Hello,

We sell toys and small gadgets under our own brand and have them made under contract. We want a foldable camera quadcopter for beginners from about 14 years up, to fly indoors and outdoors in dry, calm weather. We expect to sell 200,000 a year. It is a cheap product and cost decides most arguments, but it mustn't feel broken after a week.

Folded, it has to fit a gift box insert of 140 x 95 x 60 mm. In flight it should stay within a 300 mm square, rotors included, and weigh no more than 140 g. We print a flight time of 0.16 hours (9.6 minutes) on the box.

Beginners land badly. Allow for 12 N upward at each landing point. If a rotor catches in a curtain, its power must be cut within 0.2 seconds.

The front camera needs a view of at least 90 degrees and must tilt from level to 45 degrees down; a second camera looks straight down. Pictures go to a phone by Wi-Fi. Our existing 2.4 GHz handset must control it at 80 m. Lights should show which end is the front.

The battery must come out by hand, without tools, and refuse to go in the wrong way round. It charges from the 5 V micro USB leads we already pack, and must pass UN 38.3 so that we can ship by air. Please leave a place for clip-on rotor guards, which we may sell later.

The maker is a general toy contractor with a toolroom, moulding, metal stamping, printing, die cutting, machining and electronics assembly, and the usual suppliers of springs, fasteners, motors, turned and headed parts, cells and modules.

Regards,
Product manager

# The design

**Folding four rotors into the box**

The box and the flight time pull against each other. Large, slow rotors save current, but they need long arms, and the arms have to disappear beside a body that is already full of battery. I settle on rotors of 112 mm and arms that put each rotor 71 mm out from its hinge. Open, the rear rotors stand 160.6 mm apart, so the discs span 160.6 + 112 = 273 mm.

The front and rear hinges are 61 mm apart lengthwise. Arms of 71 mm can't fold towards each other at one level. Arms of 20 mm could, but at the same 31.5° spread they would bring front and rear rotors to 61 + 2 x 20 x sin 31.5° = 82 mm, and the discs would overlap. So I use two levels. Measured from the ground, the rear arms lie at 6 to 18 mm and the front arms at 29.7 to 41.7 mm. The rear rotors reach 27.7 mm and stow in between.

All arms swing 118° about vertical hinges. The user folds the rear pair first, with each hub turned square to its arm and the blades laid back. That is a little fiddly, and I accept it because it needs no extra pieces.

**Getting lift from a cheap motor**

I budget 105 g but size the lift for 120 g, since small plastic parts tend to add up. I estimate 48 g of thrust per rotor at 9,400 rpm for 3.8 mN·m, still to be tested. Four give 192 g, or 1.6 times 120 g. That is modest, and enough for a beginner in calm air.

An 8 x 16 mm brushed coreless motor runs at 50,000 rpm unloaded on 3.7 V, which means about 0.71 mN·m per ampere. Driving the rotor directly would take 3.8 / 0.71 = 5.4 A, close to stall. A 5:1 gear fails the other way: at 9,400 rpm the motor would turn 47,000 rpm, where its 0.6 ohm winding draws only 3.7 x 0.06 / 0.6 = 0.37 A, or 1.3 mN·m at the rotor. With 33:10 the motor needs 3.8 / 3.3 = 1.15 mN·m and gives 1.41 at 2 A. The difference covers friction.

An upright motor with its walls would make each arm 18.2 mm deep instead of 12. Over two levels that adds 12.4 mm to a height of 51.4 mm and breaks the 60 mm limit. So the motor lies along the arm, and a ten-tooth nylon pinion turns an acetal crown wheel. Unlike plastics run quietly together without grease. The rotor shaft is headed stainless wire, ground to 1.97 mm, in two oil-filled bronze bushes. Ball bearings would run longer, but there would be eight of them in a cheap toy.

The blades are polypropylene, which bends before it breaks. They swing on 2.8 mm pins between two nylon hub plates, so a struck blade gives way and spin straightens it again.

**Hinges that survive a landing**

A front foot stands 75 mm from its hinge, so 12 N makes 0.9 N·m there. The hinge has a 4.6 mm hollow trunnion on top and a 4 mm pin below, with their bearing lengths about 9.7 mm apart, so each sees roughly 93 N sideways. Ribs join the two front trunnion seats across the top shell. Each rear seat has a web to the roof and a tie to a screw boss. The lower pin belongs to the arm's cover. I estimate 34 MPa in the cover's neck, which leaves little margin in ABS, so it is the first thing to drop-test.

Thrust doesn't turn the hinge, but the rotor's reaction does: 3.8 mN·m, or 10 stalled. A moulded spring blade in the body presses into a notch at each end of travel. I estimate that it holds 85 mN·m open. It costs nothing beyond the mould.

**Camera under the nose**

The front camera sits in a small case between two cheeks and is tilted by hand against two rubber rings. A servo would add cost and mass for something set once per flight. The trunnions stand 4 mm ahead of the cheeks' centre. At 45° down the case then clears the ground by 3 mm; on the centre it would clear by 0.2 mm. The second camera looks through the belly, under a bought Wi-Fi board. Two 5 mm lamps shine out through holes in the blue visor.

**Battery and wiring**

I estimate that hover takes 4.1 A from the cell. An 800 mAh cell has to give 4.1 x 0.16 = 0.66 Ah, or 82% of its charge. The cell, a bought charging and protection board and the socket are shut in a welded case of 27.6 x 61.5 x 13 mm. It slides in from the tail and is held by a moulded latch. An off-centre rib, 2 mm high, fits the opening one way only.

Full throttle draws 4 x 2 + 0.4 = 8.4 A through a 15 A connector. The connector's push goes into a fork under the deck, not into the soldered leads. Each motor has a 10 milliohm shunt; over 4 A for 0.1 s, the processor stops all four. With everything blocked, the cell gives about 22 A for that moment against its 20 A rating. That stays open: the cell's supplier must confirm such a pulse, or we need a cell with a higher rating.

A fixed 4 A misses a rotor caught in hover, so the limit must become 4 A times the throttle. That isn't in the model yet. At 7,400 rpm the motor needs 3.7 x 7,400 x 3.3 / 50,000 = 1.8 V for its speed and 1.3 x 0.7 = 0.9 V for the winding and leads, so the throttle stands at 2.7 / 3.7 = 73%. Blocked, it draws 2.7 / 0.7 = 3.9 A, under the fixed limit but over the new one of 0.73 x 4 = 2.9 A. A healthy motor would stay below its limit: it hovers on 1.3 A, and a jump to full throttle on a full cell takes (4.2 - 1.8) / 0.7 = 3.4 A against 4 A. A rotor starting from rest exceeds the limit for about 0.05 s by my estimate, half the time allowed.

Motor leads run inside the arms and through the hollow trunnions. Motors, lamps and video end in keyed plugs on top of the flight board.

**Making 200,000**

At this volume every shell and arm is moulded in ABS, with walls of 1.1 to 1.2 mm and draft on the deep faces. Diagonal arms are alike, so two arm moulds serve four corners, at 400,000 arms each. The visor is blue polycarbonate, because it has to glow around the lamps and take knocks. Feet are EPDM. Only the frame and cheeks need slides, for the cheeks' screws. There are 34 thread-forming screws of 1.4 mm in three lengths.

Arms are built and their gears tried first. The flight board goes on the frame, then the rear arms from below, the camera, the belly cover, the front arms and visor. The motors', lamps' and video plugs go in from above before the top shell closes. Its rear screws are reached through the empty battery bay. For service, the top shell frees the plugs and the front arms; a rear arm also needs the belly cover off.

**Check against the brief**

- Folded size: met, about 122 x 85 x 51 mm, blades included, for an insert of 140 x 95 x 60 mm.
- Size in flight: met, 273 x 253 mm in a 300 mm square.
- Mass: met, 105 g budgeted and still inside 140 g at 120 g.
- Flight time: to be tested; it leaves 18% of the charge, less as the cell ages.
- Landing at 12 N a foot: to be tested, at the cover's neck first.
- Blocked rotor: missed in hover; the cut is set to 0.1 s of the 0.2 s allowed, but a blocked motor's 3.9 A doesn't reach the fixed 4 A. The processor's limit must first fall with the throttle, to 2.9 A in hover, and then be tested. The margin is least at low throttle and on a low cell, so the test must include both.
- Cameras: 110° against the 90° asked for, 0 to 45° of tilt, and a second camera facing straight down, met. With the camera level, the front blades pass about 50° off the lens's axis, inside its 55° half-field, so they may show in the upper corners. If trial pictures show them, the picture must be cropped, to no less than 90°.
- Handset at 80 m and Wi-Fi: to be tested.
- Lights at the front: met.
- Battery by hand, one way round, micro USB: met. UN 38.3: to be tested.
- Guards: each pod's rim has a notch for one; the fit is to be tested.
- Lasting beyond the first week: to be tested, at the hinges and brushed motors first.
- Cost: not costed.

The other compromises are the plain bushes, which will wear, and the open vents, which keep this a dry-weather toy.

design.py (build123d, millimetres) builds the pieces and their assembly, and ends with product, the parts list, where each made piece names the folder of its shop programs. Its other words: bodies: what moves as one, the first standing still; joins: how the copies of a body hold; joints: a tree, each at 0 in the pose drawn; stops: copies that meet at the end of a range; couples: gears, screws, belts and cables; followers: pushed along until they touch; cables: drawn only; order: each copy with the way it comes from, and how far; show: about six seconds of the product at work; limbs: a latch, tab or flap that bends as part of its piece; yearly: how many are made in a year; spec: the ratings, loads, sizes and flows of such a product; drives: what moves each axis; tools: tool points with their payload; balances: it walks, flies, swims or balances. Part 1 of 3:

FILE: design.py
"""Folding camera quadcopter. The nose points to -y, the craft's left side to +x."""
import math
from functools import cache

from build123d import *


WALL = 1.2
DRAFT = 1
PLAY = 0.2
RIB = 1.2
CUT, KEEP = Mode.SUBTRACT, Mode.INTERSECT

# Thread-forming screws 1.4
SCREW, SCREW_HEAD, HEAD_HIGH = 1.4, 2.7, 1.1
PILOT, PILOT_DEEP, CLEAR, BOSS = 1.1, 5, 1.6, 3.6
TOWER, TOWER_BORE, HEAD_SUNK = 5.2, 3.2, 1.2

# Axes. The left side is given; the right is its mirror image.
FRONT_PIVOT, REAR_PIVOT = (19.5, -30.5), (21.5, 30.5)
FRONT_TOP, REAR_TOP = 41.7, 18  # upper faces of the arms
SPREAD, FOLD = 31.5, 118
PARKED = {"front left": 58, "front right": 121, "rear left": 116, "rear right": 60}

# Fuselage
HEAD_SEAM, DECK_TOP, BELLY_SEAM, BELLY_LOW = 37.5, 29.5, 16.3, 6.4  # the head is parted at its widest line
NOSE_Y, NOSE_RADIUS, RIM_ROUND, RIM_SECTIONS = -70.8, 46, 0.5, 30
WAIST_X, WAIST_Y, HUMP_END = 17.4, -12.5, 34
HULL_FRONT, HULL_END = -43, 40.5
HEAD_PLAN = [(31, -80), (31, -25.5), (WAIST_X, WAIST_Y)]
HUMP_PLAN = [(WAIST_X, 8), (15.9, HUMP_END, 3.5)]
HULL_PLAN = [(17.2, HULL_FRONT), (17.2, 14), (26.4, 23.5), (25.6, 36), (16, HULL_END)]
ROOF_X, ROOF_FALL, ROOF_BEVEL = 13.6, 0.6, 0.5  # the sponsons' roofs fall outward from the deck
# y, half width, crown height, crease from x, crease to x, crease rise, shoulder x, shoulder over the crease
CANOPY = [(-73, 19.4, 41.4, 7.6, 10, 0.6, 14, 1.9), (-66, 22, 42.4, 9.4, 11.1, 0.6, 16, 1.3),
          (-58, 24.2, 43.4, 10.2, 11.5, 0.9, 19, 0.7), (-47, 26, 44.3, 10.5, 11.7, 1, 22, 0.3),
          (-34, 26.6, 44.9, 10.5, 11.7, 0.9, 23, 0.1), (-20, 26.4, 45, 10.5, 11.6, 0.8, 23, 0),
          (-6, 26.2, 44.7, 10.5, 11.6, 0.8, 23, -0.1), (8, 26, 44, 10.5, 11.6, 0.8, 23, -0.1),
          (21, 26, 43, 10.4, 11.5, 0.9, 23, -0.1), (29, 26, 42.2, 10.3, 11.5, 1, 23, -0.1), (36, 26, 40.8, 10.2, 11.5, 1.1, 23, -0.1)]
# y, half width, keel height, height at x = 10, height under the eye, x of the bilge
CHIN = [(-73, 19.4, 36.8, 34.6, 31.4, 14), (-66, 22, 33.8, 32.4, 30.2, 16), (-58, 24.2, 30.4, 29.9, 29.1, 20),
        (-47, 26, 28.3, 28.3, 28.2, 24), (-34, 26.6, 28, 28, 28, 25), (-20, 26.4, 28, 28, 28, 25), (-6, 26.2, 28, 28, 28, 25)]
NOTCH_YS, NOTCH_LONG, NOTCH_X, NOTCH_FLOOR = (0, 8.7, 17.4), 4.6, 13.2, (42, 41.6, 41)
BUTTON_Y, BUTTON_D, BUTTON_NECK, BUTTON_ROOT, BUTTON_GAP = -11.8, 7.2, 3.2, -6, 0.7
BUTTON_TOP, BUTTON_SEAT, BUTTON_ANCHOR, STATUS_SEAT = 44.8, 42.6, 1.5, 42
STATUS_Y, STATUS_PITCH, STATUS_SLOT = 10.5, 3.1, 1.15
EYE_X, EYE_Z, VISOR_HALF, VISOR_THICK, LAMP_SEAT = 15.8, 37.6, 20.7, 1.6, -60.6
HUMP_SCREW, HUMP_TOWER_TOP, OPEN_STOP = (9, 28), 35.3, (8.5, -8.94)  # the stop is on the front arm's flank, from its pivot
BELLY_SCREW, SKID_FRONT, SKID_LOW = (12.4, -36.5), 25, 5.6

# Arm, about the rotor's axis with z = 0 on its upper face. Hand +1 is front left and rear right.
ARM_WALL, ARM_HIGH, ARM_DRAFT = 1.1, 12, 0.7
PIVOT_U, PIVOT_V = -71, 3.3
TIP_HALF, STEP_HALF, STEP_NEAR, STEP_FAR = 5.5, 6, -51, -55
ROOT_TOP, ROOT_LOW = -1.9, -9.6
KNUCKLE_R, BAND_R, BAND_HIGH, BAND_SLOT_ANGLE = 4.2, 5, 2.7, 63  # the band's slots are open at the top
SHOULDER, SCALLOP = (2, -8.4), (9.7, 0.4)  # from the pivot
TRUNNION, TRUNNION_BORE, TRUNNION_HIGH, PIVOT_PIN, PIVOT_PLAY, LEAD_SLIT = 4.6, 2.6, 2, 4, 0.15, 2.2
KNUCKLE_LEDGE_IN, KNUCKLE_LEDGE_ANGLES = 1.8, (165, 240)
DETENT_AT, BLADE_THICK, BLADE_FREE, BLADE_HIGH, SLIT = BAND_R + PLAY, 1.4, 8.2, 9.6, 0.9  # the detent's blade
NOSE_R, NOSE_FLAT, NOSE_PRELOAD, OPEN_FLANK, FOLDED_FLANK = 4.6, 0.6, 0.2, 55, 30  # its nose as seated
REAR_SLIT_ANGLE, SEAT_WEB_ANGLE, SEAT_WALL = 145, 208, 1.7  # a landing pushes the rear trunnion along the web
POD_R, POD_BORE, POD_LOW, CAP_R, CAP_TOP, CAP_DOME, POD_TOP = 9.9, 8.7, -ARM_HIGH, 8, 2.3, 0.4, 0.9
SKIRT_U, SKIRT_R, SKIRT_TOP, GUARD_RIB_ANGLE = 2.2, 9.3, -5.5, 28
VENT_D, VENT_US, VENT_V = 2.9, (-13.1, -18, -22.9), 2.35
POD_SCREW, BEAM_SCREW, ROOT_SCREW = (-10.8, 6.1), -43, (-64.6, -1.2)
CLAMP_U, CLAMP_V, CLAMP_SLIT = -48, -2.6, 1.45
COLLAR_IN, COLLAR_TOP, LEDGES, LEDGE_ARC, LIP_HIGH, POD_FLOOR = 7.7, -7, 5, 230, 2, 1.5
OUTLET_US, OUTLET_HALF, OUTLET_WIDE = (-22.2, -24.8, -27.4), 1.7, 1.3  # the vents' air leaves under the motor
NUB, LEG_U, FOOT_HIGH, FOOT_D, FOOT_STEM = 6, 4.2, 2, 4, 2

# Drive. The arm is 12 high, so the motor 8 x 16 lies under the vents and turns a crown wheel
MOTOR_D, MOTOR_LONG, MOTOR_FACE, MOTOR_Z, MOTOR_SHAFT, MOTOR_OUT = 8, 16, -9, -6, 1, 4.5
MODULE, PINION_TEETH, WHEEL_TEETH, SHIFT, PRESSURE, BACKLASH = 0.4, 10, 33, 0.3, 20, 0.08
PINION_U, PINION_LONG, CROWN_IN, CROWN_OUT, CROWN_NEAR = -7.7, 3, 6.5, 7.3, 1.7
FLOAT, TIP_CLEAR = 0.05, 0.13  # the spindle floats so far each way: the contact ratio is 1.4 lifted and 1.2 dropped
MOTOR_PAD, MOTOR_PAD_U = (8, 5, 1.2), -16.5
SHAFT, SHAFT_SEAT, SHAFT_TIP, SHAFT_HEAD, SHAFT_LOW, SHAFT_TOP = 1.97, 2.1, 1.8, 3.2, -9.8, 2.9
BUSH_D, BUSH_BORE, BUSH_LONG, BUSH_ZS = 4, 2, 2, (-6.5, -2.2)
PRESS, PINION_PRESS, WHEEL_PRESS = 0.05, 0.03, 0.04  # hub, pinion and wheel sit on knurls

# Rotor, at the same heights as the arm
HUB_LOW, HUB_PLATE, HUB_FLOOR, HUB_CEILING, HUB_TOP = BUSH_ZS[1] + BUSH_LONG + FLOAT, 3.1, 4.3, 7.5, 9.7
HUB_LONG, HUB_WIDE, HUB_POST, HUB_POST_TOP, HUB_WELL, HUB_WELL_FLOOR = 19, 6.6, 4, 6.6, 3, 7.7
BLADE_AT, BLADE_PIN, PIN_TIP, BLADE_ROOT, BLADE_SWING = 6, 2.8, 1.7, 6, (-119, 124)
TONGUE_FOOT, TONGUE_TOP, TONGUE_SLOPE = (8.6, 2.2), (7.5, 1.7), 5.9  # length and tip radius, and the height from which it slopes
ROTOR_R, BLADE_SECTIONS = 56, 15  # the blades' edges are 0.6 thick, so that they fill
# radius, leading edge y and z, trailing edge y and z, camber, thickness
AIRFOIL = [(8, 3.2, 6.2, -3.2, 5.1, 0.1, 1), (11.5, 5.4, 6.7, -5, 4.3, 0.2, 1), (15, 7.2, 7.1, -7, 3.4, 0.4, 1),
           (19, 7, 7.1, -8, 3.1, 0.6, 1), (28, 6.2, 6.6, -7, 3.3, 0.7, 1), (42, 5.1, 5.8, -5.5, 3.6, 0.6, 0.9), (57, 3.9, 5, -3.9, 3.9, 0.4, 0.8)]
PLANFORM = [(8.5, 1.8), (14.6, 6.5, 4), (ROTOR_R - 0.4, 3.3, 1.4), (ROTOR_R, -3.2, 1.2), (17.6, -7.4, 4), (8.5, -1.8)]

# Front camera, about the cheeks' centre
CAMERA_Y, CAMERA_Z, TILT = -54, 15.3, 45
TILT_Y = -4  # the trunnions stand ahead of it, so that the tilted case stays 3 above the soles
CASE_WIDE, CASE_HIGH, CASE_FACE, CASE_BACK, CASE_CORNER, CASE_CHAMFER = 21.4, 16.6, -13.5, 5.6, 3.2, 2
RECESS, BEZEL_D, LENS_D = (14.6, 11.2, 0.8), 11.6, 8.4
CHEEK_IN, CHEEK_OUT, CHEEK_R, CHEEK_STEPS = 11.6, 17.2, 8.7, ((6.6, 1), (4.5, 2))
CHEEK_SCREW = (14.4, 5.4)
JOURNAL, RING_BORE, RING_CORD, RING_X, LUG_R, LUG_D = 3.5, 2, 1, 14, 4.7, 2.4
HOLDER, HOLDER_LONG, HOLDER_RIB_X = 10, 4, 4  # the module's square lens holder

# Battery module and boards
PACK_HALF, PACK_FRONT, PACK_END, PACK_LOW, PACK_TOP, PACK_WALL = 13.8, -15, 46.5, 7.7, 20.7, 1.1
CELL, CELL_Y, CELL_Z = (25, 40, 8), 12.8, 9.7
LATCH_ROOT, LATCH_Y, LATCH_TIP, LATCH_WIDE, LATCH_THICK, LATCH_HIGH, LATCH_LIFT, THUMB_HIGH = 27.5, 38, 44.4, 12, 1.4, 0.9, 1.7, 2.8
KEY_X, KEY_HIGH, KEY_PLAY, NOSE_LEAD, MOUTH_LEAD = 10, 2, 1.1, 1, 0.6
PLUG_WIDE, PLUG_HIGH, PLUG_FLANGE, PLUG_Z, PLUG_WALL_Y, PLUG_WALL, SOCKET_LONG = 11, 4, 1, 17.6, -16.6, 1.4, 6
BOARD_WIDE, BOARD_FRONT, BOARD_END, BOARD_Z, BOARD_THICK = 24, -27, 23, 32, 1
BOARD_SCREWS, BOARD_RESTS = [(-9.3, -5), (9.3, 6.5)], [(5.8, -22), (-5.8, -22), (9.3, 17), (-9.3, 17)]
BAROMETER_AT, BAROMETER_HIGH, FOAM, FOAM_GAP = (8, -1), 1, (5, 5, 3), 0.1
SWITCH_Y, SWITCH_HIGH, SWITCH_GAP, SWITCH_TRAVEL = -13.5, 1.5, 0.3, 0.25
VIDEO_Y, VIDEO_Z, VIDEO_SIZE, DOWN_CAMERA_Y = -32, 16, (19, 17), -33
VIDEO_PINS, VIDEO_PIN_D = [(8.1, 5), (-8.1, -5)], 1.2
BOARD_TOP = BOARD_Z + BOARD_THICK
FOAM_SEAT = BOARD_TOP + FOAM_GAP + FOAM[2]


# ---------------------------------------------------------------- sketches and features
def polar(radius, degrees, origin=(0, 0)):
    return origin[0] + radius * math.cos(math.radians(degrees)), origin[1] + radius * math.sin(math.radians(degrees))


def turned(point, degrees, origin=(0, 0)):
    return polar(point[1], degrees + 90, polar(point[0], degrees, origin))


def both(points):
    """The left half of an outline, completed by its mirror image."""
    return [*points, *((-p[0], *p[1:]) for p in reversed(points))]


def outline(points):
    """A polygon; a third number rounds that corner."""
    face = Face(Wire.make_polygon([p[:2] for p in points]))
    for p in points:
        if len(p) > 2:
            face = face.fillet_2d(p[2], [face.vertices().sort_by_distance((*p[:2], 0))[0]])
    return face if face.normal_at().Z > 0 else -face


def rectangle(x0, x1, y0, y1, radius=0):
    return outline([(x, y, radius) if radius else (x, y) for x, y in ((x0, y0), (x1, y0), (x1, y1), (x0, y1))])


def disc(d, at=(0, 0)):
    return Face(Wire.make_circle(d / 2)).moved(Location((*at, 0)))


def slot(start, end, wide):
    with BuildSketch() as sketch:
        with Locations(((start[0] + end[0]) / 2, (start[1] + end[1]) / 2)):
            SlotCenterToCenter(math.dist(start, end), wide, rotation=math.degrees(math.atan2(end[1] - start[1], end[0] - start[0])))
    return sketch.face()


def inset(face, by):
    if not by:
        return face
    face = Face(face.outer_wire().offset_2d(-by, kind=Kind.INTERSECTION))
    return face if face.normal_at().Z > 0 else -face


def prism(face, z0, z1, draft=0):
    """The outline at z0, drawn to z1; it narrows on the way by the draft."""
    solid = Solid.extrude(face.moved(Location((0, 0, z0))), (0, 0, z1 - z0))
    if draft:
        sides = [f for f in solid.faces() if abs(f.normal_at().Z) < 0.5]
        solid = solid.draft(sides, Plane((0, 0, z0), z_dir=(0, 0, z1 - z0)), draft)
    return solid


def pad(face, z0, z1, draft=0, mode=Mode.ADD):
    add(prism(face, z0, z1, draft), mode=mode)


def block(x0, x1, y0, y1, z0, z1, draft=0):
    return prism(rectangle(x0, x1, y0, y1), z0, z1, draft)


def peg(at, d, z0, z1, draft=None):
    """A round post or hole; one that is deeper than 3 has draft."""
    return prism(disc(d, at), z0, z1, 0.7 * (abs(z1 - z0) > 3) if draft is None else draft)


def along_x(profile, x0, x1, draft=0):
    """A (y, z) outline drawn across the craft."""
    return Plane.YZ * prism(profile, x0, x1, draft)


def along_y(profile, y0, y1, draft=0):
    """An (x, z) outline drawn along the craft."""
    return Plane.XZ * prism(profile, -y0, -y1, draft)


def sides(*solids):
    return [s for solid in solids for s in (solid, solid.mirror(Plane.YZ))]


def turned_solid(profile):
    """An (r, z) outline revolved about z."""
    return Solid.revolve(Plane.XZ * outline(profile), 360, Axis.Z)


def even(rows, count):
    """Rows at even steps of their first number, on curves that pass through the given ones without overshooting."""
    rates = [[(v - u) / (b[0] - a[0]) for u, v in zip(a, b)] for a, b in zip(rows, rows[1:])]
    slopes = [rates[0], *([2 * p * q / (p + q) if p * q > 0 else 0 for p, q in zip(a, b)] for a, b in zip(rates, rates[1:])), rates[-1]]
    out = []
    for i in range(count):
        s = rows[0][0] + (rows[-1][0] - rows[0][0]) * i / (count - 1)
        k = max(j for j in range(len(rates)) if rows[j][0] <= s)
        h = rows[k + 1][0] - rows[k][0]
        t = (s - rows[k][0]) / h
        out.append([(1 + 2 * t) * (1 - t) ** 2 * a + t * (1 - t) ** 2 * h * p + t * t * (3 - 2 * t) * b + t * t * (t - 1) * h * q
                    for a, b, p, q in zip(rows[k], rows[k + 1], slopes[k], slopes[k + 1])])
    return out


def handed(part, hand, plane=Plane.XZ):
    with BuildPart() as copy:
        add(part if hand > 0 else part.mirror(plane))
    return copy.part


# ---------------------------------------------------------------- the fuselage's skin
def cross_section(y, middle, curves, closing):
    """A symmetric section at y: one curve across the middle, Bezier curves outward from it, and a flared closure."""
    def edge(points, side=1):
        points = [(side * x, y, z) for x, z in points]
        return Edge.make_line(*points) if len(points) == 2 else Edge.make_bezier(*points)
    curves = [*curves, [curves[-1][-1], closing]]
    return Wire([edge(middle), *(edge(c) for c in curves), edge([closing, (-closing[0], closing[1])]), *(edge(c[::-1], -1) for c in curves[::-1])])


@cache
def canopy(wall=0):
    sections = []
    for y, half, crown, x0, x1, rise, shoulder, over in even(CANOPY, 16):
        half, crown, x0, x1 = half - wall * 1.05, crown - wall, x0 + wall / 5, x1 + wall / 5
        foot, ridge = crown - 0.2, crown - 0.2 + rise
        sections.append(cross_section(y, [(-x0, foot), (0, crown + 0.2), (x0, foot)],
                                      [[(x0, foot), (x1, ridge)], [(x1, ridge), (shoulder - wall / 3, ridge + over), (half - 0.3, ridge + over), (half, HEAD_SEAM - 0.5)]], (half + 2, 24)))
    return Solid.make_loft(sections)


@cache
def chin(wall=0):
    sections = []
    for y, half, keel, flank, low, bilge in even(CHIN, 12):
        half, keel, flank, low = half - wall * 1.05, keel + wall * 1.05, flank + wall * 1.08, low + wall
        bend = flank + (flank - low) * 0.7
        sections.append(cross_section(y, [(-10, flank), (-6, bend), (-4, keel), (0, keel), (4, keel), (6, bend), (10, flank)],
                                      [[(10, flank), (bilge - wall / 3, low), (half - 0.5, low), (half - 0.3, low + 2), (half, HEAD_SEAM + 0.5)]], (half + 2, 50)))
    return Solid.make_loft(sections)


def nose_ball(less=0):
    return Solid.make_sphere(NOSE_RADIUS - less, Plane((0, NOSE_Y + NOSE_RADIUS, HEAD_SEAM), x_dir=(0, 1, 0), z_dir=(0, 0, 1)))


@cache
def before_nose():
    return block(-30, 30, -90, -61, 20, 55).cut(nose_ball())


def nose_round(skin, way):
    """What the blend takes off the visor's rim, above the seam (way +1) or below it (-1)."""
    face = skin.cut(before_nose()).faces().filter_by(GeomType.SPHERE)[0]
    rim = Wire([edge for edge in face.edges() if way * (edge.center().Z - HEAD_SEAM) > 0.9])
    sections = []
    for k in range(RIM_SECTIONS + 1):
        at = rim @ (k / RIM_SECTIONS)
        ahead = face.normal_at(at)
        out = ahead.cross(rim % (k / RIM_SECTIONS)) * math.copysign(1, way * ahead.cross(rim % 0.5).Z)
        start, middle, end, corner = (at + (ahead * u + out * v) * RIM_ROUND for u, v in ((0.3, -2), (-0.5, -0.2), (-2.6, 1.7), (1, 2)))
        sections.append(Wire([Edge.make_three_point_arc(start, middle, end), Edge.make_line(end, corner), Edge.make_line(corner, start)]))
    return Solid.make_loft(sections)


def under_seam():
    """All that lies below the top shell's stepped edge."""
    return along_x(outline([(-120, -20), (-120, HEAD_SEAM), (WAIST_Y - 1, HEAD_SEAM), (WAIST_Y + 0.1, DECK_TOP), (90, DECK_TOP), (90, -20)]), -70, 70)


def top_plan(wall=0):
    return prism(inset(outline(both(HEAD_PLAN + HUMP_PLAN)), wall), DECK_TOP - 1, 50, 2)


def shoulder_notches(wall=0):
    return sides(*(prism(rectangle(NOTCH_X - wall, 25, y - NOTCH_LONG / 2 - wall, y + NOTCH_LONG / 2 + wall), floor - wall, 50, -2)
                   for y, floor in zip(NOTCH_YS, NOTCH_FLOOR)))


def notch_nicks():
    """A small nick runs down the flank from each notch."""
    (x0, y0), (x1, y1, _) = HUMP_PLAN
    nicks = []
    for y, floor in zip(NOTCH_YS, NOTCH_FLOOR):
        x = x0 + (x1 - x0) * max(y - y0, 0) / (y1 - y0) - (floor - DECK_TOP + 1) * math.tan(math.radians(2))
        nicks.append(turned_solid([(0, floor - 1.3), (0.45, floor - 1.3), (0.9, floor + 0.1), (0, floor + 0.1)]).moved(Location((x + 0.25, y, 0))))
    return sides(*nicks)


@cache
def top_skin(wall=0):
    with BuildPart() as skin:
        add(canopy(wall))
        add(top_plan(wall), mode=KEEP)
        add(shoulder_notches(wall), mode=CUT)
    return skin.part


@cache
def bowl(wall=0):
    """The underside of the head; with a wall, the room in it."""
    plan = outline(both(HEAD_PLAN + [(WAIST_X, -8)]))
    with BuildPart() as skin:
        add(chin(wall))
        pad(inset(plan, wall + 0.3), HEAD_SEAM + 1, DECK_TOP - WALL + wall if wall else 20, -0.6 if wall else 0.6, KEEP)
    return skin.part


def hull_plan(wall=0):
    return inset(outline(both(HULL_PLAN)), wall)


def over_roof(wall=0):
    """What lies above the sponsons' roofs."""
    def height(x):
        return DECK_TOP - (x - ROOF_X) * ROOF_FALL - wall * 1.17
    return sides(along_y(outline([(8, height(8)), (34, height(34)), (34, 60), (8, 60)]), HULL_PLAN[1][1] - wall, 70))


def at_pivot(point, rear, folded=False):
    """A place on the left arm's root, seen on the fuselage."""
    hand = -1 if rear else 1
    return turned((point[0], hand * point[1]), hand * (FOLD * folded - SPREAD), REAR_PIVOT if rear else FRONT_PIVOT)


def stop_places(rear, d):
    """Where round posts stop the arm: at its shoulder when open, in its scallop when folded."""
    lean = 0.1
    return at_pivot((SHOULDER[0] - d / 2 - lean, SHOULDER[1] + 0.6), rear), at_pivot((SCALLOP[0], SCALLOP[1] + d / 2 + lean), rear, True)


def top_screws():
    """Places, and the heights at which the shells meet there. The front towers stop the open arms."""
    return both([(*at_pivot((OPEN_STOP[0], OPEN_STOP[1] - TOWER / 2), False), HEAD_SEAM), (*HUMP_SCREW, HUMP_TOWER_TOP)])


def arm_window(rear, z0, z1):
    """The opening through which a root swings."""
    corners = [at_pivot(p, rear) for p in ((0, 0), (SHOULDER[0] - 0.4, -4), (SHOULDER[0] - 0.4, SHOULDER[1] - 0.4), (22, SHOULDER[1] - 1.7), (22, 22))]
    if rear:
        corners += [at_pivot(p, rear, True) for p in ((22, -8), (22, SCALLOP[1] + 1), (6, SCALLOP[1] + 1))]
    else:
        corners += [(32, WAIST_Y + 0.3), (WAIST_X - 2.4, WAIST_Y + 0.3)]
    return sides(prism(outline(corners), z0, z1, -DRAFT))


def nose(tip, open_play=0, folded_play=0):
    """The detent's nose, as (radius from the pivot, way toward the blade's root). Its steep flank holds the arm open."""
    out = DETENT_AT + 0.3
    near, far = NOSE_FLAT / 2 + open_play, -NOSE_FLAT / 2 - folded_play
    return [(tip, near), (out, near + (out - tip) / math.tan(math.radians(OPEN_FLANK))), (out, far - (out - tip) / math.tan(math.radians(FOLDED_FLANK))), (tip, far)]


NOSE_END = -nose(NOSE_R - NOSE_PRELOAD)[2][1]


def detent_notches():
    """Each notch touches the nose with one flank only, which presses the arm against its stop."""
    deeper = NOSE_PRELOAD + 0.05
    open_run, folded_run = (deeper / math.tan(math.radians(angle)) for angle in (OPEN_FLANK, FOLDED_FLANK))
    notches = {180 + SPREAD: nose(NOSE_R - deeper, -open_run, 0.05), 180 + SPREAD - FOLD: nose(NOSE_R - deeper, 0.15, -folded_run)}
    return [outline([root(*turned((r, -t), angle)) for r, t in points]) for angle, points in notches.items()]


def detent(pivot, floor, sill):
    """A springy blade beside the left knuckle, and the slits that free it from the floor. It is drawn as moulded, pressing into the notch."""
    way, top = 1 if pivot[1] < 0 else -1, sill + PLAY + BAND_HIGH
    def plan(points):
        return outline([(pivot[0] - r, pivot[1] + way * t, *more) for r, t, *more in points])
    back, tip = DETENT_AT + BLADE_THICK, NOSE_R - NOSE_PRELOAD
    steep, *base, shallow = nose(tip)
    with BuildPart() as blade:
        pad(plan([(DETENT_AT, -NOSE_END), (back, -NOSE_END), (back, BLADE_FREE + 1.5), (DETENT_AT, BLADE_FREE + 1.5)]), floor, floor + BLADE_HIGH, 0.5)
        add(along_x(outline([(pivot[1] + way * t, z) for t, z in ((-4, top), (1.2, top), (BLADE_FREE, floor + BLADE_HIGH), (-4, floor + BLADE_HIGH))]), 0, pivot[0]), mode=CUT)
        pad(plan([(*steep, 0.25), *base, (*shallow, 0.25)]), floor, top)
        add(along_y(outline([(pivot[0] - tip + 0.1, top - 0.7), (pivot[0] - tip + 0.1, top), (pivot[0] - tip - 0.5, top)]), pivot[1] - 4, pivot[1] + 4), mode=CUT)  # lead-in
    far, near = back + 1.3, DETENT_AT - SLIT
    free = plan([(far, BLADE_FREE), (far, -NOSE_END - SLIT), (near, -NOSE_END - SLIT), (tip - SLIT, -1), (tip - SLIT, 1), (near, 2), (near, BLADE_FREE)])
    return blade.solid(), free


def wire_boss(pivot, z0, z1, angle=180, wall=1.3):
    """The seat of an arm's hollow trunnion, slit toward that angle for the motor's leads."""
    with BuildPart() as boss:
        pad(disc(TRUNNION + 2 * wall), z0, z1, -0.6)
        pad(disc(TRUNNION + PIVOT_PLAY), z0, z1, 0.5, CUT)
        add(block(0, 6, -LEAD_SLIT / 2, LEAD_SLIT / 2, z0, z1, 0.6), mode=CUT)
    return boss.solid().moved(Location((*pivot, 0), (0, 0, angle)))


def status_slots(grow=0):
    """A spine with three pairs of ribs."""
    wide = STATUS_SLOT + grow
    with BuildSketch() as sketch:
        add(slot((0, STATUS_Y - 4.6), (0, STATUS_Y + 4), wide))
        for k in (-1, 0, 1):
            for side in (1, -1):
                add(slot((0, STATUS_Y + k * STATUS_PITCH - 0.6), (side * 2, STATUS_Y + k * STATUS_PITCH + 1.2), wide))
    return sketch.face()


def button_plan(gap=0):
    with BuildSketch() as sketch:
        add([disc(BUTTON_D + 2 * gap, (0, BUTTON_Y)), rectangle(-BUTTON_NECK / 2 - gap, BUTTON_NECK / 2 + gap, BUTTON_Y, BUTTON_ROOT + gap / 4)])
    return sketch.face()


@cache
def make_top_shell():
    with BuildPart() as inside:
        x, y = FRONT_PIVOT
        add(sides(wire_boss(FRONT_PIVOT, FRONT_TOP + ROOT_TOP + PLAY, 47)))
        for side in (1, -1):  # two ribs tie the trunnions' seats together against a landing, and guide the leads
            add(block(2.4 - x, x - 2.4, y + side * (LEAD_SLIT / 2 + 0.1), y + side * (LEAD_SLIT / 2 + 0.1 + RIB), FRONT_TOP + ROOT_TOP + PLAY, 47, -0.6))
        add(sides(prism(slot((x, y - TRUNNION / 2 - 1), top_screws()[0][:2], RIB), FRONT_TOP + ROOT_TOP + PLAY, 47, -0.6)))
        for *at, z in top_screws():
            pad(disc(BOSS, at), z, 47, -0.6)
            add(peg(at, PILOT, z, z + PILOT_DEEP, 0), mode=CUT)
        pad(disc(3.4, (0, BUTTON_ANCHOR)), BUTTON_SEAT, 47, -0.6)
        add(peg((0, BUTTON_ANCHOR), 1.4, BUTTON_SEAT, BUTTON_SEAT - WALL))
        pad(disc(FOAM[0], BAROMETER_AT), FOAM_SEAT, 47, -0.6)  # the foam is stuck to this ring, and lies with its bare face on the barometer
        pad(disc(FOAM[0] - 2, BAROMETER_AT), FOAM_SEAT, 47, 0.6, CUT)
        for end in (1, -1):  # seats of the status lens
            add(block(-3, 3, STATUS_Y + end * 5.7, STATUS_Y + end * 6.7, STATUS_SEAT, 47, -0.6))
    with BuildPart() as shell:
        add(top_skin())
        add(top_skin(WALL).cut(*inside.solids()), mode=CUT)
        add([under_seam(), before_nose(), *arm_window(False, FRONT_TOP + ROOT_TOP + PLAY, 25)], mode=CUT)
        pad(button_plan(BUTTON_GAP), 42.5, 50, mode=CUT)
        pad(status_slots(), STATUS_SEAT, 50, mode=CUT)
        add([*notch_nicks(), nose_round(top_skin(), 1)], mode=CUT)
    return shell.part


@cache
def make_button():
    """Flush with the top, on a springy arm."""
    with BuildSketch() as sign:
        with Locations((0, BUTTON_Y)):
            Circle(2.7)
            Circle(2.1, mode=CUT)
        add(rectangle(-1.2, 1.2, BUTTON_Y - 4, BUTTON_Y), mode=CUT)
        add(slot((0, BUTTON_Y - 2.4), (0, BUTTON_Y + 0.6), 0.6))
    with BuildPart() as button:
        add(prism(button_plan(), BUTTON_TOP - 1.4, BUTTON_TOP))
        add(block(-BUTTON_NECK / 2, BUTTON_NECK / 2, BUTTON_ROOT - 1.6, BUTTON_ROOT, BUTTON_SEAT - WALL, BUTTON_TOP - 1))
        pad(slot((0, BUTTON_ROOT), (0, BUTTON_ANCHOR), BUTTON_NECK + 0.2) & rectangle(-3, 3, BUTTON_ROOT - 1.6, 10), BUTTON_SEAT - WALL, BUTTON_SEAT)
        add(peg((0, SWITCH_Y), 1.8, BUTTON_TOP - 1.4, BOARD_TOP + SWITCH_HIGH + SWITCH_GAP, DRAFT))
        add(peg((0, BUTTON_ANCHOR), 1.45, BUTTON_SEAT - WALL, BUTTON_SEAT), mode=CUT)
        for groove in sign.faces():
            pad(groove, BUTTON_TOP - 0.3, BUTTON_TOP, mode=CUT)
    return button.part


FRONT_SILL, REAR_SILL = FRONT_TOP + ROOT_LOW - PLAY, REAR_TOP + ROOT_LOW - PLAY
DECK_LOW, FLOOR_TOP = DECK_TOP - WALL, BELLY_LOW + WALL
STOP_POST = 3
KEEL_X = PLUG_WIDE / 2 + PLUG_FLANGE + 0.3
FRONT_WINDOW, REAR_WINDOW = [(9, -40, 2), (9, -26, 2), (3.6, -26), (3.6, -18.4, 2)], [(6.4, -12, 2), (6.4, 23, 2), (3.6, 25), (3.6, 30.5, 2)]  # in the deck


def belly_screws():
    return both([BELLY_SCREW, *stop_places(True, TOWER)])


@cache
def hull(wall=0):
    """The frame's lower box with its sponsons; with a wall, the room in it."""
    with BuildPart() as skin:
        pad(hull_plan(wall), BELLY_SEAM, DECK_TOP - wall, 0.6 if wall else -0.6)
        add(over_roof(wall), mode=CUT)
        if not wall:
            roofs = [face for face in skin.faces() if 0.5 < face.normal_at().Z < 0.95]
            chamfer([edge for face in roofs for edge in face.edges() if edge.center().Z < DECK_TOP - 3], ROOF_BEVEL)
            pad(outline(both([(WAIST_X - 0.4, 8), (HUMP_PLAN[1][0], HUMP_END + 0.1, 3.5)])), DECK_TOP - 4, DECK_TOP)
    return skin.part


def pack_opening(z0, z1, draft):
    return block(-PACK_HALF - PLAY, PACK_HALF + PLAY, HULL_END - 3, HULL_END + 3, z0, z1, draft)


def mouth_lead(z, way):
    """The lead-in of the battery's opening: at its lintel (way +1) or its sill (-1)."""
    slope = [(HULL_END - MOUTH_LEAD - 0.1, z), (HULL_END + 0.3, z + way * (MOUTH_LEAD + 0.3)), (HULL_END + 0.3, z)]
    return along_x(outline(slope), -PACK_HALF - PLAY, PACK_HALF + PLAY)


def frame_notches():
    """Ways through the lower box for the battery with its key, the camera's ribbon and the cheeks' keys."""
    x, key = CHEEK_SCREW[0], RIB / 2 + KEY_PLAY
    return [pack_opening(PACK_TOP + PLAY, 10, -1), mouth_lead(PACK_TOP + PLAY, 1), block(KEY_X - key, KEY_X + key, HULL_END - 3, HULL_END + 3, PACK_TOP + KEY_HIGH + KEY_PLAY, 10, -1),
            block(-4, 4, HULL_FRONT - 1, HULL_FRONT + 2, BELLY_SEAM + 4.5, 10, -1), *sides(block(CHEEK_IN - 0.1, x, HULL_FRONT - 1, HULL_FRONT + 1.5, BELLY_SEAM + 1.6, 10))]


def plug_fork():
    """A fork that takes the battery plug's push and pull into two keels under the deck; the keels also hold the battery down."""
    front, back, low = PLUG_WALL_Y - PLUG_WALL / 2, PLUG_WALL_Y + PLUG_WALL / 2, PACK_TOP + PLAY
    keel = outline([(front - 7, DECK_TOP), (front - 2.2, BELLY_SEAM), (back, BELLY_SEAM), (back + 0.3, low), (6, low), (22, DECK_LOW), (22, DECK_TOP)])
    with BuildPart() as fork:
        add(block(-KEEL_X - 0.5, KEEL_X + 0.5, front + 0.05, back - 0.05, BELLY_SEAM, DECK_TOP, -0.6))
        add(block(-PLUG_WIDE / 2 - 0.05, PLUG_WIDE / 2 + 0.05, front - 1, back + 1, PLUG_Z + PLUG_HIGH / 2 + 0.05, 10, -0.6), mode=CUT)
        add(sides(block(KEEL_X, KEEL_X + RIB - 0.1, -30, 30, BELLY_SEAM, DECK_TOP, -0.6) & along_x(keel, 0, 20)))
    return fork.solid()


def rear_seat():
    """The rear trunnion's seat. Its slit lies off the line of a landing's push, which a web takes to the roof and a tie to the screw boss."""
    tower, rim = stop_places(True, TOWER)[1], TRUNNION / 2 + 0.9
    tie = math.degrees(math.atan2(tower[1] - REAR_PIVOT[1], tower[0] - REAR_PIVOT[0]))
    with BuildPart() as seat:
        add(wire_boss(REAR_PIVOT, BELLY_SEAM, DECK_TOP, REAR_SLIT_ANGLE, SEAT_WALL))
        pad(slot(polar(rim, SEAT_WEB_ANGLE, REAR_PIVOT), polar(7.4, SEAT_WEB_ANGLE, REAR_PIVOT), RIB), BELLY_SEAM, DECK_TOP, -0.6)
        pad(slot(polar(rim, tie, REAR_PIVOT), tower, RIB), BELLY_SEAM, DECK_TOP, -0.6)
    return seat.solid()


def cheek_boss_pockets(grow=0):
    """They core out the bosses of the cheeks' screws from the deck."""
    x, z = CHEEK_SCREW
    return sides(block(x - 0.3 - grow, x + 1.6 + grow, HULL_FRONT + WALL - grow, BELLY_SCREW[1] - 2.5 + grow, DECK_TOP + 0.1, CAMERA_Z + z + 2 - grow, DRAFT))


def tower_bores():
    return [peg(at, TOWER_BORE - 0.2, z - WALL, 24, -0.7) for *at, z in top_screws()]


@cache
def make_frame():
    blade, free = detent(FRONT_PIVOT, DECK_LOW, FRONT_SILL)
    open_stop, folded_stop = top_screws()[0][:2], stop_places(False, STOP_POST)[1]
    x, y = FRONT_PIVOT
    with BuildPart() as above:  # what stands on the deck
        add(sides(prism(slot(polar(2, -90 - SPREAD, open_stop), polar(8, -90 - SPREAD, open_stop), RIB + 0.2), DECK_LOW, HEAD_SEAM - 2, 0.6), peg(folded_stop, STOP_POST, DECK_LOW, HEAD_SEAM - 0.5),
                  block(x - DETENT_AT - BLADE_THICK - 0.3, folded_stop[0], y + BLADE_FREE, y + BLADE_FREE + 2, DECK_LOW, DECK_LOW + BLADE_HIGH, 0.6),
                  block(x - DETENT_AT - BLADE_THICK, x - DETENT_AT, y + BLADE_FREE + 1, y + BLADE_FREE + 7, DECK_LOW, HEAD_SEAM - 2, 0.6),
                  prism(disc(PIVOT_PIN + 3, FRONT_PIVOT), DECK_LOW, FRONT_SILL, 0.6)))
        add(sides(peg(FRONT_PIVOT, PIVOT_PIN + PIVOT_PLAY, FRONT_SILL, DECK_TOP)), mode=CUT)
        add([peg(at, TOWER, DECK_LOW, z) for *at, z in top_screws()])
        add([peg(at, BOSS, DECK_LOW, BOARD_Z) for at in BOARD_SCREWS] + [peg(at, 2.2, DECK_LOW, BOARD_Z) for at in BOARD_RESTS])
        add(sides(block(15.9 - RIB, 15.9, -8, 8, DECK_LOW, DECK_TOP + 1.2), block(2, 7, HUMP_END - 1.4 - RIB, HUMP_END - 1.4, DECK_LOW, DECK_TOP + 1.2)))  # lips
        add(sides(block(4, 4 + RIB, NOSE_Y + VISOR_THICK + 0.8, -62, DECK_LOW, HEAD_SEAM + 2, 0.6)))  # ribs behind the visor
    with BuildPart() as below:  # what hangs under it
        add(plug_fork())
        add(sides(rear_seat(), block(CHEEK_SCREW[0] - 1.4, WAIST_X, HULL_FRONT, BELLY_SCREW[1] - 1.3, BELLY_SEAM + 1.6, DECK_TOP, -0.6)))
        add(sides(peg(BELLY_SCREW, BOSS, BELLY_SEAM, DECK_TOP, -0.7)))
        for at, toward_wall in zip(stop_places(True, TOWER), (65, -45)):
            add(sides(prism(slot(at, polar(3.2, toward_wall, at), BOSS), BELLY_SEAM, DECK_TOP, -0.7)))
    with BuildPart() as frame:
        add([bowl().cut(before_nose()) & under_seam(), hull()])
        add([bowl(WALL), nose_round(bowl(), -1)], mode=CUT)
        add(arm_window(False, FRONT_SILL, 45), mode=CUT)
        add(above.part.cut(block(-30, 30, -90, -50, 20, 45).cut(chin(WALL / 2)), *sides(block(18, 30, -50, 0, 20, DECK_TOP - 0.3))))
        add(hull(WALL).cut(*below.solids()), mode=CUT)
        add(sides(prism(free, DECK_LOW - 0.01, FRONT_SILL + 0.1)), mode=CUT)
        add(sides(blade))
        add(frame_notches() + tower_bores() + cheek_boss_pockets(), mode=CUT)
        add([peg(at, CLEAR, z - 2, z) for *at, z in top_screws()], mode=CUT)
        add([peg(at, PILOT, BOARD_Z, DECK_LOW, 0) for at in BOARD_SCREWS], mode=CUT)
        add([peg(at, PILOT, BELLY_SEAM, BELLY_SEAM + PILOT_DEEP, 0) for at in belly_screws()], mode=CUT)
        add(cheek_pilots(), mode=CUT)
        for window in (FRONT_WINDOW, REAR_WINDOW):  # the leads' plugs pass these; the warmth of battery and video board rises through them and leaves by the arms' windows
            pad(outline(both(window)), DECK_LOW - 0.1, DECK_TOP + 0.1, mode=CUT)
    return frame.part


def cheek_pilots(start=HULL_FRONT - 1):
    return sides(along_y(disc(PILOT, (CHEEK_SCREW[0], CAMERA_Z + CHEEK_SCREW[1])), start, HULL_FRONT + 4))


def belly_bores():
    return [peg(at, TOWER_BORE - 0.2, BELLY_SEAM - WALL, BELLY_LOW - 1, -0.6) for at in belly_screws()]


def belly_notches():
    return [*arm_window(True, REAR_SILL, 20), pack_opening(FLOOR_TOP, 20, -1), mouth_lead(FLOOR_TOP, -1)]


@cache
def make_belly():
    blade, free = detent(REAR_PIVOT, BELLY_LOW, REAR_SILL)
    with BuildPart() as belly:
        pad(hull_plan(), BELLY_SEAM, BELLY_LOW, DRAFT)
        chamfer(belly.edges().group_by(Axis.Z)[0], 0.4)
        sills = sides(block(PACK_HALF + 0.4, 30, 14, 45, BELLY_LOW, REAR_SILL))
        add(prism(hull_plan(WALL - 0.1), BELLY_SEAM, FLOOR_TOP, DRAFT).cut(*sills), mode=CUT)
        add(belly_notches(), mode=CUT)
        scoop = rectangle(-LATCH_WIDE / 2 - 0.4, LATCH_WIDE / 2 + 0.4, LATCH_Y - 3, 45)
        pad((hull_plan(0.9) & rectangle(-30, 30, SKID_FRONT, 45)) - scoop, BELLY_LOW, SKID_LOW)  # a band that ties the rear pivots together, with room for a fingertip at the latch
        add([peg(at, TOWER, BELLY_LOW + 0.5, BELLY_SEAM, 0.6) for at in belly_screws()])
        add(sides(block(BELLY_SCREW[0], 16.5, BELLY_SCREW[1] - 0.65, BELLY_SCREW[1] + 0.65, FLOOR_TOP, BELLY_SEAM - 2, 0.5)))
        add(sides(block(PACK_HALF + 0.9, 17.2, HULL_END - 3, HULL_END - 0.8, FLOOR_TOP, BELLY_SEAM, 0.5)))  # ties the rear towers to the tail
        add(sides(prism(free, SKID_LOW, REAR_SILL + 0.1)), mode=CUT)
        add(sides(blade, block(REAR_PIVOT[0] - DETENT_AT - BLADE_THICK - 0.4, 17.4, 20, REAR_PIVOT[1] - BLADE_FREE, FLOOR_TOP, BELLY_LOW + BLADE_HIGH, 0.6)))
        add(block(-3, 3, PLUG_WALL_Y - RIB / 2, PLUG_WALL_Y + RIB / 2, FLOOR_TOP, PLUG_Z - PLUG_HIGH / 2, 0.5))  # shuts the battery plug into the frame's fork
        add(sides(block(9, 16.4, PACK_FRONT - RIB, PACK_FRONT, FLOOR_TOP, BELLY_SEAM - 3, 0.5),
                  *(block(PACK_HALF + 0.1, 16.4, y, y + RIB, FLOOR_TOP, BELLY_SEAM - 3, 0.5) for y in (-8, 11))))  # the battery's stops and guides
        add(sides(block(7.4, 8.8, VIDEO_Y - 7, VIDEO_Y + 7, FLOOR_TOP, VIDEO_Z, 0.6)))
        add([peg((x, VIDEO_Y + y), VIDEO_PIN_D, VIDEO_Z, VIDEO_Z + 1.2) for x, y in VIDEO_PINS])
        add(block(-5.3, 5.3, DOWN_CAMERA_Y - 5.3, DOWN_CAMERA_Y + 5.3, FLOOR_TOP, FLOOR_TOP + 3))
        add(block(-4.1, 4.1, DOWN_CAMERA_Y - 4.1, DOWN_CAMERA_Y + 4.1, FLOOR_TOP, FLOOR_TOP + 3), mode=CUT)
        add(belly_bores() + [peg(at, CLEAR, BELLY_SEAM - 2, BELLY_SEAM) for at in belly_screws()], mode=CUT)
        add([peg((0, DOWN_CAMERA_Y), 5.4, BELLY_LOW, FLOOR_TOP), *sides(peg(REAR_PIVOT, PIVOT_PIN + PIVOT_PLAY, SKID_LOW, REAR_SILL))], mode=CUT)
        add(sides(peg(HUMP_SCREW, TOWER_BORE + 0.2, SKID_LOW, FLOOR_TOP)), mode=CUT)  # a driver reaches the top shell's screws through the empty bay
        add(block(-LATCH_WIDE / 2 - 0.4, LATCH_WIDE / 2 + 0.4, LATCH_Y - 3, LATCH_Y + 0.3, SKID_LOW, FLOOR_TOP), mode=CUT)
        add([prism(slot((-5.5, y), (5.5, y), 1.2), BELLY_LOW, FLOOR_TOP) for y in (-25.5, -23, -20.5)], mode=CUT)  # vents
    return belly.part


def lamp_place(side):
    return Location((side * EYE_X, LAMP_SEAT + 1, EYE_Z), (90, 0, 0))


@cache
def make_visor():
    with BuildPart() as visor:
        add(nose_ball(0.25).cut(nose_ball(0.25 + VISOR_THICK)) & block(-VISOR_HALF, VISOR_HALF, -80, -60, 25, 50))
        for side in (1, -1):  # the eyes bulge a little
            eye = Solid.make_sphere(1).transform_geometry(Matrix([[5, 0, 0, 0], [0, 1.3, 0, 0], [0, 0, 3.9, 0], [0, 0, 0, 1]]))
            add(eye.moved(Location((side * (EYE_X - 0.6), -67.3, EYE_Z), (0, 0, side * 20))))
        add(canopy(WALL + 0.1), mode=KEEP)
        add(chin(WALL + 0.1), mode=KEEP)
        add(sides(along_y(disc(7.3, (EYE_X, EYE_Z)), LAMP_SEAT, -69, -0.7) & nose_ball(1)))  # the lamps' sockets
        add(sides(along_y(disc(5.2, (EYE_X, EYE_Z)), LAMP_SEAT, -72, 0.7)), mode=CUT)  # each lamp's own dome is the eye's clear middle
    return visor.part


@cache
def make_status_lens():
    with BuildPart() as lens:
        add(block(-3.2, 3.2, STATUS_Y - 6.7, STATUS_Y + 6.7, STATUS_SEAT - 1, STATUS_SEAT))
        add(prism(status_slots(-0.08), STATUS_SEAT, 46) & canopy(0.1))
    return lens.part


# ---------------------------------------------------------------- arms
def root(s, t):
    return PIVOT_U + s, PIVOT_V + t


@cache
def arm_plan(wall=0):
    """Beam, root and knuckle from above; one side of the root ends in a shoulder, the other is scalloped."""
    radius, corner = KNUCKLE_R - wall, -math.degrees(math.acos(SHOULDER[0] / KNUCKLE_R))
    start, end, step = root(*polar(radius, corner)), root(*polar(radius, 50)), (STEP_FAR + 0.5 + wall / 3, STEP_HALF - wall)
    neck = [root(SHOULDER[0] + wall, polar(KNUCKLE_R, corner)[1] + wall * 1.1)] if wall else []
    with BuildSketch() as sketch:
        with BuildLine():
            Polyline(start, *neck, root(SHOULDER[0] + wall, SHOULDER[1] + wall), (STEP_FAR, wall - STEP_HALF), (0, wall - TIP_HALF), (0, TIP_HALF - wall), step)
            ThreePointArc(step, root(SCALLOP[0], SCALLOP[1] - wall), end)
            ThreePointArc(end, root(-radius, 0), start)
        make_face()
    return sketch.face()


def under_arm(lift=0):
    """All that lies below the arm's underside, which rises in a ramp to the root."""
    line = [(40, -ARM_HIGH), (STEP_NEAR + 3, -ARM_HIGH), (STEP_NEAR - 1, ROOT_LOW), (-110, ROOT_LOW)]
    return along_y(outline([*((u, z + lift) for u, z in line), (-110, -70), (40, -70)]), -40, 40)


def over_root(wall=0):
    """The slanted step down to the root."""
    slant = math.degrees(math.atan2(STEP_NEAR - STEP_FAR, 2 * STEP_HALF))
    step = along_y(outline([(wall / 2, -wall), (wall / 2, 5), (-40, 5), (-40, ROOT_TOP - wall), (wall / 2 - 1.7, ROOT_TOP - wall)]), -25, 25)
    return step.moved(Location(((STEP_NEAR + STEP_FAR) / 2, 0, 0), (0, 0, -slant)))


@cache
def arm_room(wall):
    with BuildPart() as room:
        pad(arm_plan(wall), -wall, POD_LOW - 1, -ARM_DRAFT)
        add(over_root(wall), mode=CUT)
        bore = POD_BORE + ARM_WALL - wall
        add(turned_solid([(0, CAP_TOP - wall), (WELL_D / 2 + 1.4, CAP_TOP - wall), (CAP_R - wall - 0.6, CAP_TOP - CAP_DOME - wall), (CAP_R - wall, POD_TOP - wall), (bore, POD_TOP - wall), (bore + 0.21, POD_LOW - 1), (0, POD_LOW - 1)]))
    return room.part


def cover_plan(play):
    with BuildSketch() as sketch:
        add([arm_plan(ARM_WALL - 0.15 + play), disc(2 * (POD_BORE + 0.18 - play))])
    return sketch.face()


def ears(play):
    """The cover's two ears, raised so that the screws' heads lie flush with the underside."""
    return [prism(slot((POD_SCREW[0], side * 4.9), (POD_SCREW[0], side * POD_SCREW[1]), BOSS + 0.2 - 2 * play), POD_LOW, POD_LOW + HEAD_SUNK + ARM_WALL) for side in (1, -1)]


def head_wells(more=0):
    wells = [block(POD_SCREW[0] - 2.2, POD_SCREW[0] + 2.2, side * (POD_SCREW[1] - 1.5), side * 9, POD_LOW - 0.1, POD_LOW + HEAD_SUNK + more) for side in (1, -1)]
    return wells + [peg((u, v), TOWER_BORE - 0.2, z - HEAD_SUNK - 0.1, z + more) for u, v, z in arm_screws()[2:]]


def cover_seat():
    return [prism(cover_plan(0), POD_LOW, 0, ARM_DRAFT) & under_arm(ARM_WALL), *ears(0)]


def arm_screws():
    return [(POD_SCREW[0], side * POD_SCREW[1], POD_LOW + HEAD_SUNK) for side in (1, -1)] + [(BEAM_SCREW, 0, HEAD_SUNK - ARM_HIGH), (*ROOT_SCREW, ROOT_LOW + HEAD_SUNK)]


def motor_can(grow=0, start=0, end=0):
    return along_x(disc(MOTOR_D + grow, (0, MOTOR_Z)), MOTOR_FACE - MOTOR_LONG - start, MOTOR_FACE + end)


CRADLE_US = [MOTOR_FACE - RIB / 2, *((a + b) / 2 for a, b in zip(VENT_US, VENT_US[1:]))]  # the first saddle holds the can's nose, next to the mesh
WELL_D = 5.6

def pod_core(wall):
    """The well under the hub and the boss that holds both bushes."""
    well, boss = WELL_D / 2 + wall, BUSH_D / 2 + wall
    return turned_solid([(0, 4), (well + 0.1, 4), (well, -0.3 - wall), (boss + 0.1, -0.3 - wall), (boss, BUSH_ZS[0] + 1.2 - wall), (0, BUSH_ZS[0] + 1.2 - wall)])


@cache
def arm():
    with BuildPart() as inside:
        add(pod_core(ARM_WALL))
        add([block(u - RIB / 2, u + RIB / 2, -7, 7, 0, MOTOR_Z - 1.5, 0.6) for u in CRADLE_US])
        add(block(MOTOR_FACE - 0.3, MOTOR_FACE + RIB - 0.2, -7, 7, 0, MOTOR_Z + 2, 0.6))
        back = MOTOR_FACE - MOTOR_LONG - 0.1
        add(block(back - RIB, back, -7, 7, 0, MOTOR_Z + 2, 0.6))
        add([motor_can(), block(MOTOR_FACE - MOTOR_LONG, MOTOR_FACE, -MOTOR_D / 2, MOTOR_D / 2, MOTOR_Z, -14, -1)], mode=CUT)
        with PolarLocations(0, LEDGES, -LEDGE_ARC / 2, LEDGE_ARC, endpoint=True):
            add(block(COLLAR_IN - 0.2, POD_R, -RIB / 2, RIB / 2, COLLAR_TOP, POD_TOP, -0.6))  # the cover's collar bears on these
        ledge = block(KNUCKLE_LEDGE_IN, KNUCKLE_R, -RIB / 2, RIB / 2, ROOT_LOW + HEAD_SUNK + ARM_WALL, 0, -0.6)
        add([ledge.moved(Location((*root(0, 0), 0), (0, 0, angle))) for angle in KNUCKLE_LEDGE_ANGLES])  # the cover's end bears on these, so that a landing doesn't bend its pivot pin over
        add([peg((u, v), BOSS, z + ARM_WALL, 0, -0.6) for u, v, z in arm_screws()[2:]])
        add(block(CLAMP_U - RIB / 2, CLAMP_U + RIB / 2, -7, 7, 0, MOTOR_Z - 1.5, 0.6))  # its slit grips the motor's leads
        add(block(CLAMP_U - RIB, CLAMP_U + RIB, CLAMP_V - CLAMP_SLIT / 2, CLAMP_V + CLAMP_SLIT / 2, MOTOR_Z + 0.4, MOTOR_Z - 2), mode=CUT)
        add([peg((POD_SCREW[0], side * POD_SCREW[1]), BOSS - 0.2, POD_LOW - 1, 0, -0.6) for side in (1, -1)])
    with BuildPart() as body:
        pad(arm_plan(), 0, POD_LOW, -ARM_DRAFT)
        add(over_root(), mode=CUT)
        add(turned_solid([(0, CAP_TOP), (WELL_D / 2 + 1, CAP_TOP), (CAP_R, CAP_TOP - CAP_DOME, 0.9), (CAP_R + 0.1, POD_TOP), (POD_R, POD_TOP, 0.6), (POD_R + 0.2, POD_LOW), (0, POD_LOW)]))
        skirt = prism(disc(2 * SKIRT_R, (SKIRT_U, 0)), SKIRT_TOP, POD_LOW, -ARM_DRAFT)
        add(skirt.cut(block(POD_R + 0.5, 14, -2.4, 2.4, POD_LOW, 0, -3)))  # with the notch for an optional guard
        for side in (1, -1):
            for bead in (-4.3, 4.3):
                add(turned_solid([(0, -0.6), (0.9, -0.6, 0.7), (1, SKIRT_TOP - 0.5), (0, SKIRT_TOP - 0.5)]).moved(Location((*polar(POD_R - 0.1, side * GUARD_RIB_ANGLE + bead), 0))))
            add(peg((-7.6, side * 6.3), 1.8, 0.2, POD_LOW, -ARM_DRAFT))
            add(turned_solid([(0, -3), (1.3, -3, 0.3), (1.35, -7.5), (BOSS / 2 - 0.05, -7.5, 0.3), (BOSS / 2, POD_LOW), (0, POD_LOW)]).moved(Location((POD_SCREW[0], side * POD_SCREW[1], 0))))
        band = prism(disc(2 * BAND_R, root(0, 0)), ROOT_LOW, ROOT_LOW + BAND_HIGH, DRAFT)
        band_slot = outline([root(*turned((r, t), BAND_SLOT_ANGLE)) for r, t in ((NOSE_R, -0.55), (6, -0.55), (6, 0.55), (NOSE_R, 0.55))])
        add(band.cut(*(prism(notch, ROOT_LOW, ROOT_LOW + BAND_HIGH) for notch in (*detent_notches(), band_slot))))
        add(peg(root(0, 0), TRUNNION, ROOT_TOP, ROOT_TOP + TRUNNION_HIGH, DRAFT))
        chamfer(body.edges().filter_by(GeomType.CIRCLE).filter_by_position(Axis.X, -80, -65).group_by(Axis.Z)[-1], 0.3)
        add(arm_room(ARM_WALL).cut(*inside.solids()), mode=CUT)
        add([under_arm(), *cover_seat()], mode=CUT)
        vent = turned_solid([(0, 0.1), (VENT_D / 2 + 0.25, 0.1), (VENT_D / 2, -0.2), (VENT_D / 2 - 0.04, -ARM_WALL - 0.1), (0, -ARM_WALL - 0.1)])
        add([vent.moved(Location((u, side * VENT_V, 0))) for u in VENT_US for side in (1, -1)], mode=CUT)
        add([peg(root(0, 0), TRUNNION_BORE, -4, 1, -0.6), peg((0, 0), WELL_D, -0.3, CAP_TOP, -2), peg((0, 0), SHAFT + 0.6, BUSH_ZS[0] + BUSH_LONG, BUSH_ZS[1], 1)], mode=CUT)
        add([peg((0, 0), BUSH_D - PRESS, z, z + BUSH_LONG) for z in BUSH_ZS], mode=CUT)
        add([peg((u, v), PILOT, z, z + PILOT_DEEP + 0.5, 0) for u, v, z in arm_screws()], mode=CUT)
    return body.part


def make_arm_a():
    return handed(arm(), 1)


def make_arm_b():
    return handed(arm(), -1)


LEG_LOW, NUB_LOW = FOOT_HIGH - FRONT_TOP, FOOT_HIGH - REAR_TOP


def leg(wall=0):
    """The tapered front leg; with a wall, the room in it."""
    def section(z, long, wide, radius):
        return rectangle(LEG_U - long / 2 + wall, LEG_U + long / 2 - wall, wall - wide / 2, wide / 2 - wall, radius - wall * 0.7).moved(Location((0, 0, z)))
    return Solid.make_loft([section(POD_LOW + (2 if wall else 0.5), 8.7, 8.7, 2.6).outer_wire(), section(LEG_LOW + wall, 5.4, 5.8, 1.8).outer_wire()], ruled=True)


def nub(wall=0):
    return prism(rectangle(wall - NUB / 2, NUB / 2 - wall, wall - NUB / 2, NUB / 2 - wall, 1.5 - wall * 0.7), POD_LOW + (2 if wall else 0.5), NUB_LOW + wall, 2)


@cache
def cover(front):
    floor, lip_in = POD_LOW + POD_FLOOR, 2 * ARM_WALL + 0.3
    with BuildPart() as inside:  # a collar in the pod takes the leg's loads, and a lip stiffens the strip up to the pivot
        add(turned_solid([(0, POD_LOW + 0.5), (POD_BORE + 0.04, POD_LOW + 0.5), (POD_BORE - 0.03, COLLAR_TOP), (COLLAR_IN, COLLAR_TOP), (COLLAR_IN - 0.06, floor), (0, floor)]))
        add(block(-12, 0, -MOTOR_D / 2 - 0.1, MOTOR_D / 2 + 0.1, floor, 0, -1), mode=CUT)
        lip = prism(arm_plan(lip_in - ARM_WALL) - arm_plan(lip_in) - disc(2 * COLLAR_IN + 0.4), POD_LOW, 0)
        add((lip & under_arm(ARM_WALL + LIP_HIGH)).cut(under_arm(0.5), block(-80, ROOT_SCREW[0] + TOWER / 2, -9, 9, ROOT_LOW + HEAD_SUNK + ARM_WALL, 0)))
        pad(arm_plan(lip_in - ARM_WALL) & rectangle(-80, STEP_NEAR - 2, -9, 9), ROOT_LOW + 0.5, ROOT_LOW + HEAD_SUNK + ARM_WALL)
        add([*ears(0.12), block(BEAM_SCREW - TOWER / 2, BEAM_SCREW + TOWER / 2, -3.8, 3.8, 0.5 - ARM_HIGH, HEAD_SUNK + ARM_WALL - ARM_HIGH)])
    with BuildPart() as part:
        add(prism(cover_plan(0.12), POD_LOW, 0) & under_arm(ARM_WALL))
        add(inside.part)
        add(under_arm(), mode=CUT)
        add([nub(), leg()] if front else nub())
        add([nub(ARM_WALL), leg(ARM_WALL)] if front else nub(ARM_WALL), mode=CUT)
        add(peg((LEG_U * front, 0), FOOT_STEM, (LEG_LOW if front else NUB_LOW) - 0.1, (LEG_LOW if front else NUB_LOW) + 2), mode=CUT)
        add(peg(root(0, 0), PIVOT_PIN, ROOT_LOW, ROOT_LOW - 1.7))
        chamfer(part.edges().filter_by(GeomType.CIRCLE).filter_by_position(Axis.X, -74, -68).group_by(Axis.Z)[0], 0.3)
        add([prism(slot((u, -OUTLET_HALF), (u, OUTLET_HALF), OUTLET_WIDE), POD_LOW, POD_LOW + ARM_WALL) for u in OUTLET_US], mode=CUT)
        add(head_wells() + [peg((u, v), CLEAR, z, z + ARM_WALL) for u, v, z in arm_screws()], mode=CUT)
    return part.part


def make_front_cover_a():
    return handed(cover(True), 1)


def make_front_cover_b():
    return handed(cover(True), -1)


def make_rear_cover_a():
    return handed(cover(False), 1)


def make_rear_cover_b():
    return handed(cover(False), -1)


@cache
def make_foot():
    neck, barb = FOOT_HIGH + ARM_WALL, FOOT_STEM / 2 + 0.35
    with BuildPart() as foot:
        add(turned_solid([(0, 0), (FOOT_D / 2 - 0.1, 0, 1.1), (FOOT_D / 2, FOOT_HIGH), (FOOT_STEM / 2, FOOT_HIGH), (FOOT_STEM / 2, neck),
                          (barb, neck), (barb, neck + 0.3), (0.7, neck + 1.4), (0, neck + 1.4)]))
    return foot.part


# ---------------------------------------------------------------- drives
RATIO = WHEEL_TEETH / PINION_TEETH
PITCH_R = MODULE * PINION_TEETH / 2
BASE_R = PITCH_R * math.cos(math.radians(PRESSURE))
TIP_R, ROOT_R = PITCH_R + MODULE * (1 + SHIFT), PITCH_R - MODULE * (1.4 - SHIFT)
CROWN_ROOT, WEB = MOTOR_Z - TIP_R - FLOAT - TIP_CLEAR, 1


def half_tooth(radius):
    """Half the angle, in radians, that a pinion tooth takes up at this radius."""
    def involute(angle):
        return math.tan(angle) - angle
    alpha = math.radians(PRESSURE)
    return (math.pi / 2 + 2 * SHIFT * math.tan(alpha)) / PINION_TEETH + involute(alpha) - involute(math.acos(min(BASE_R / radius, 1)))
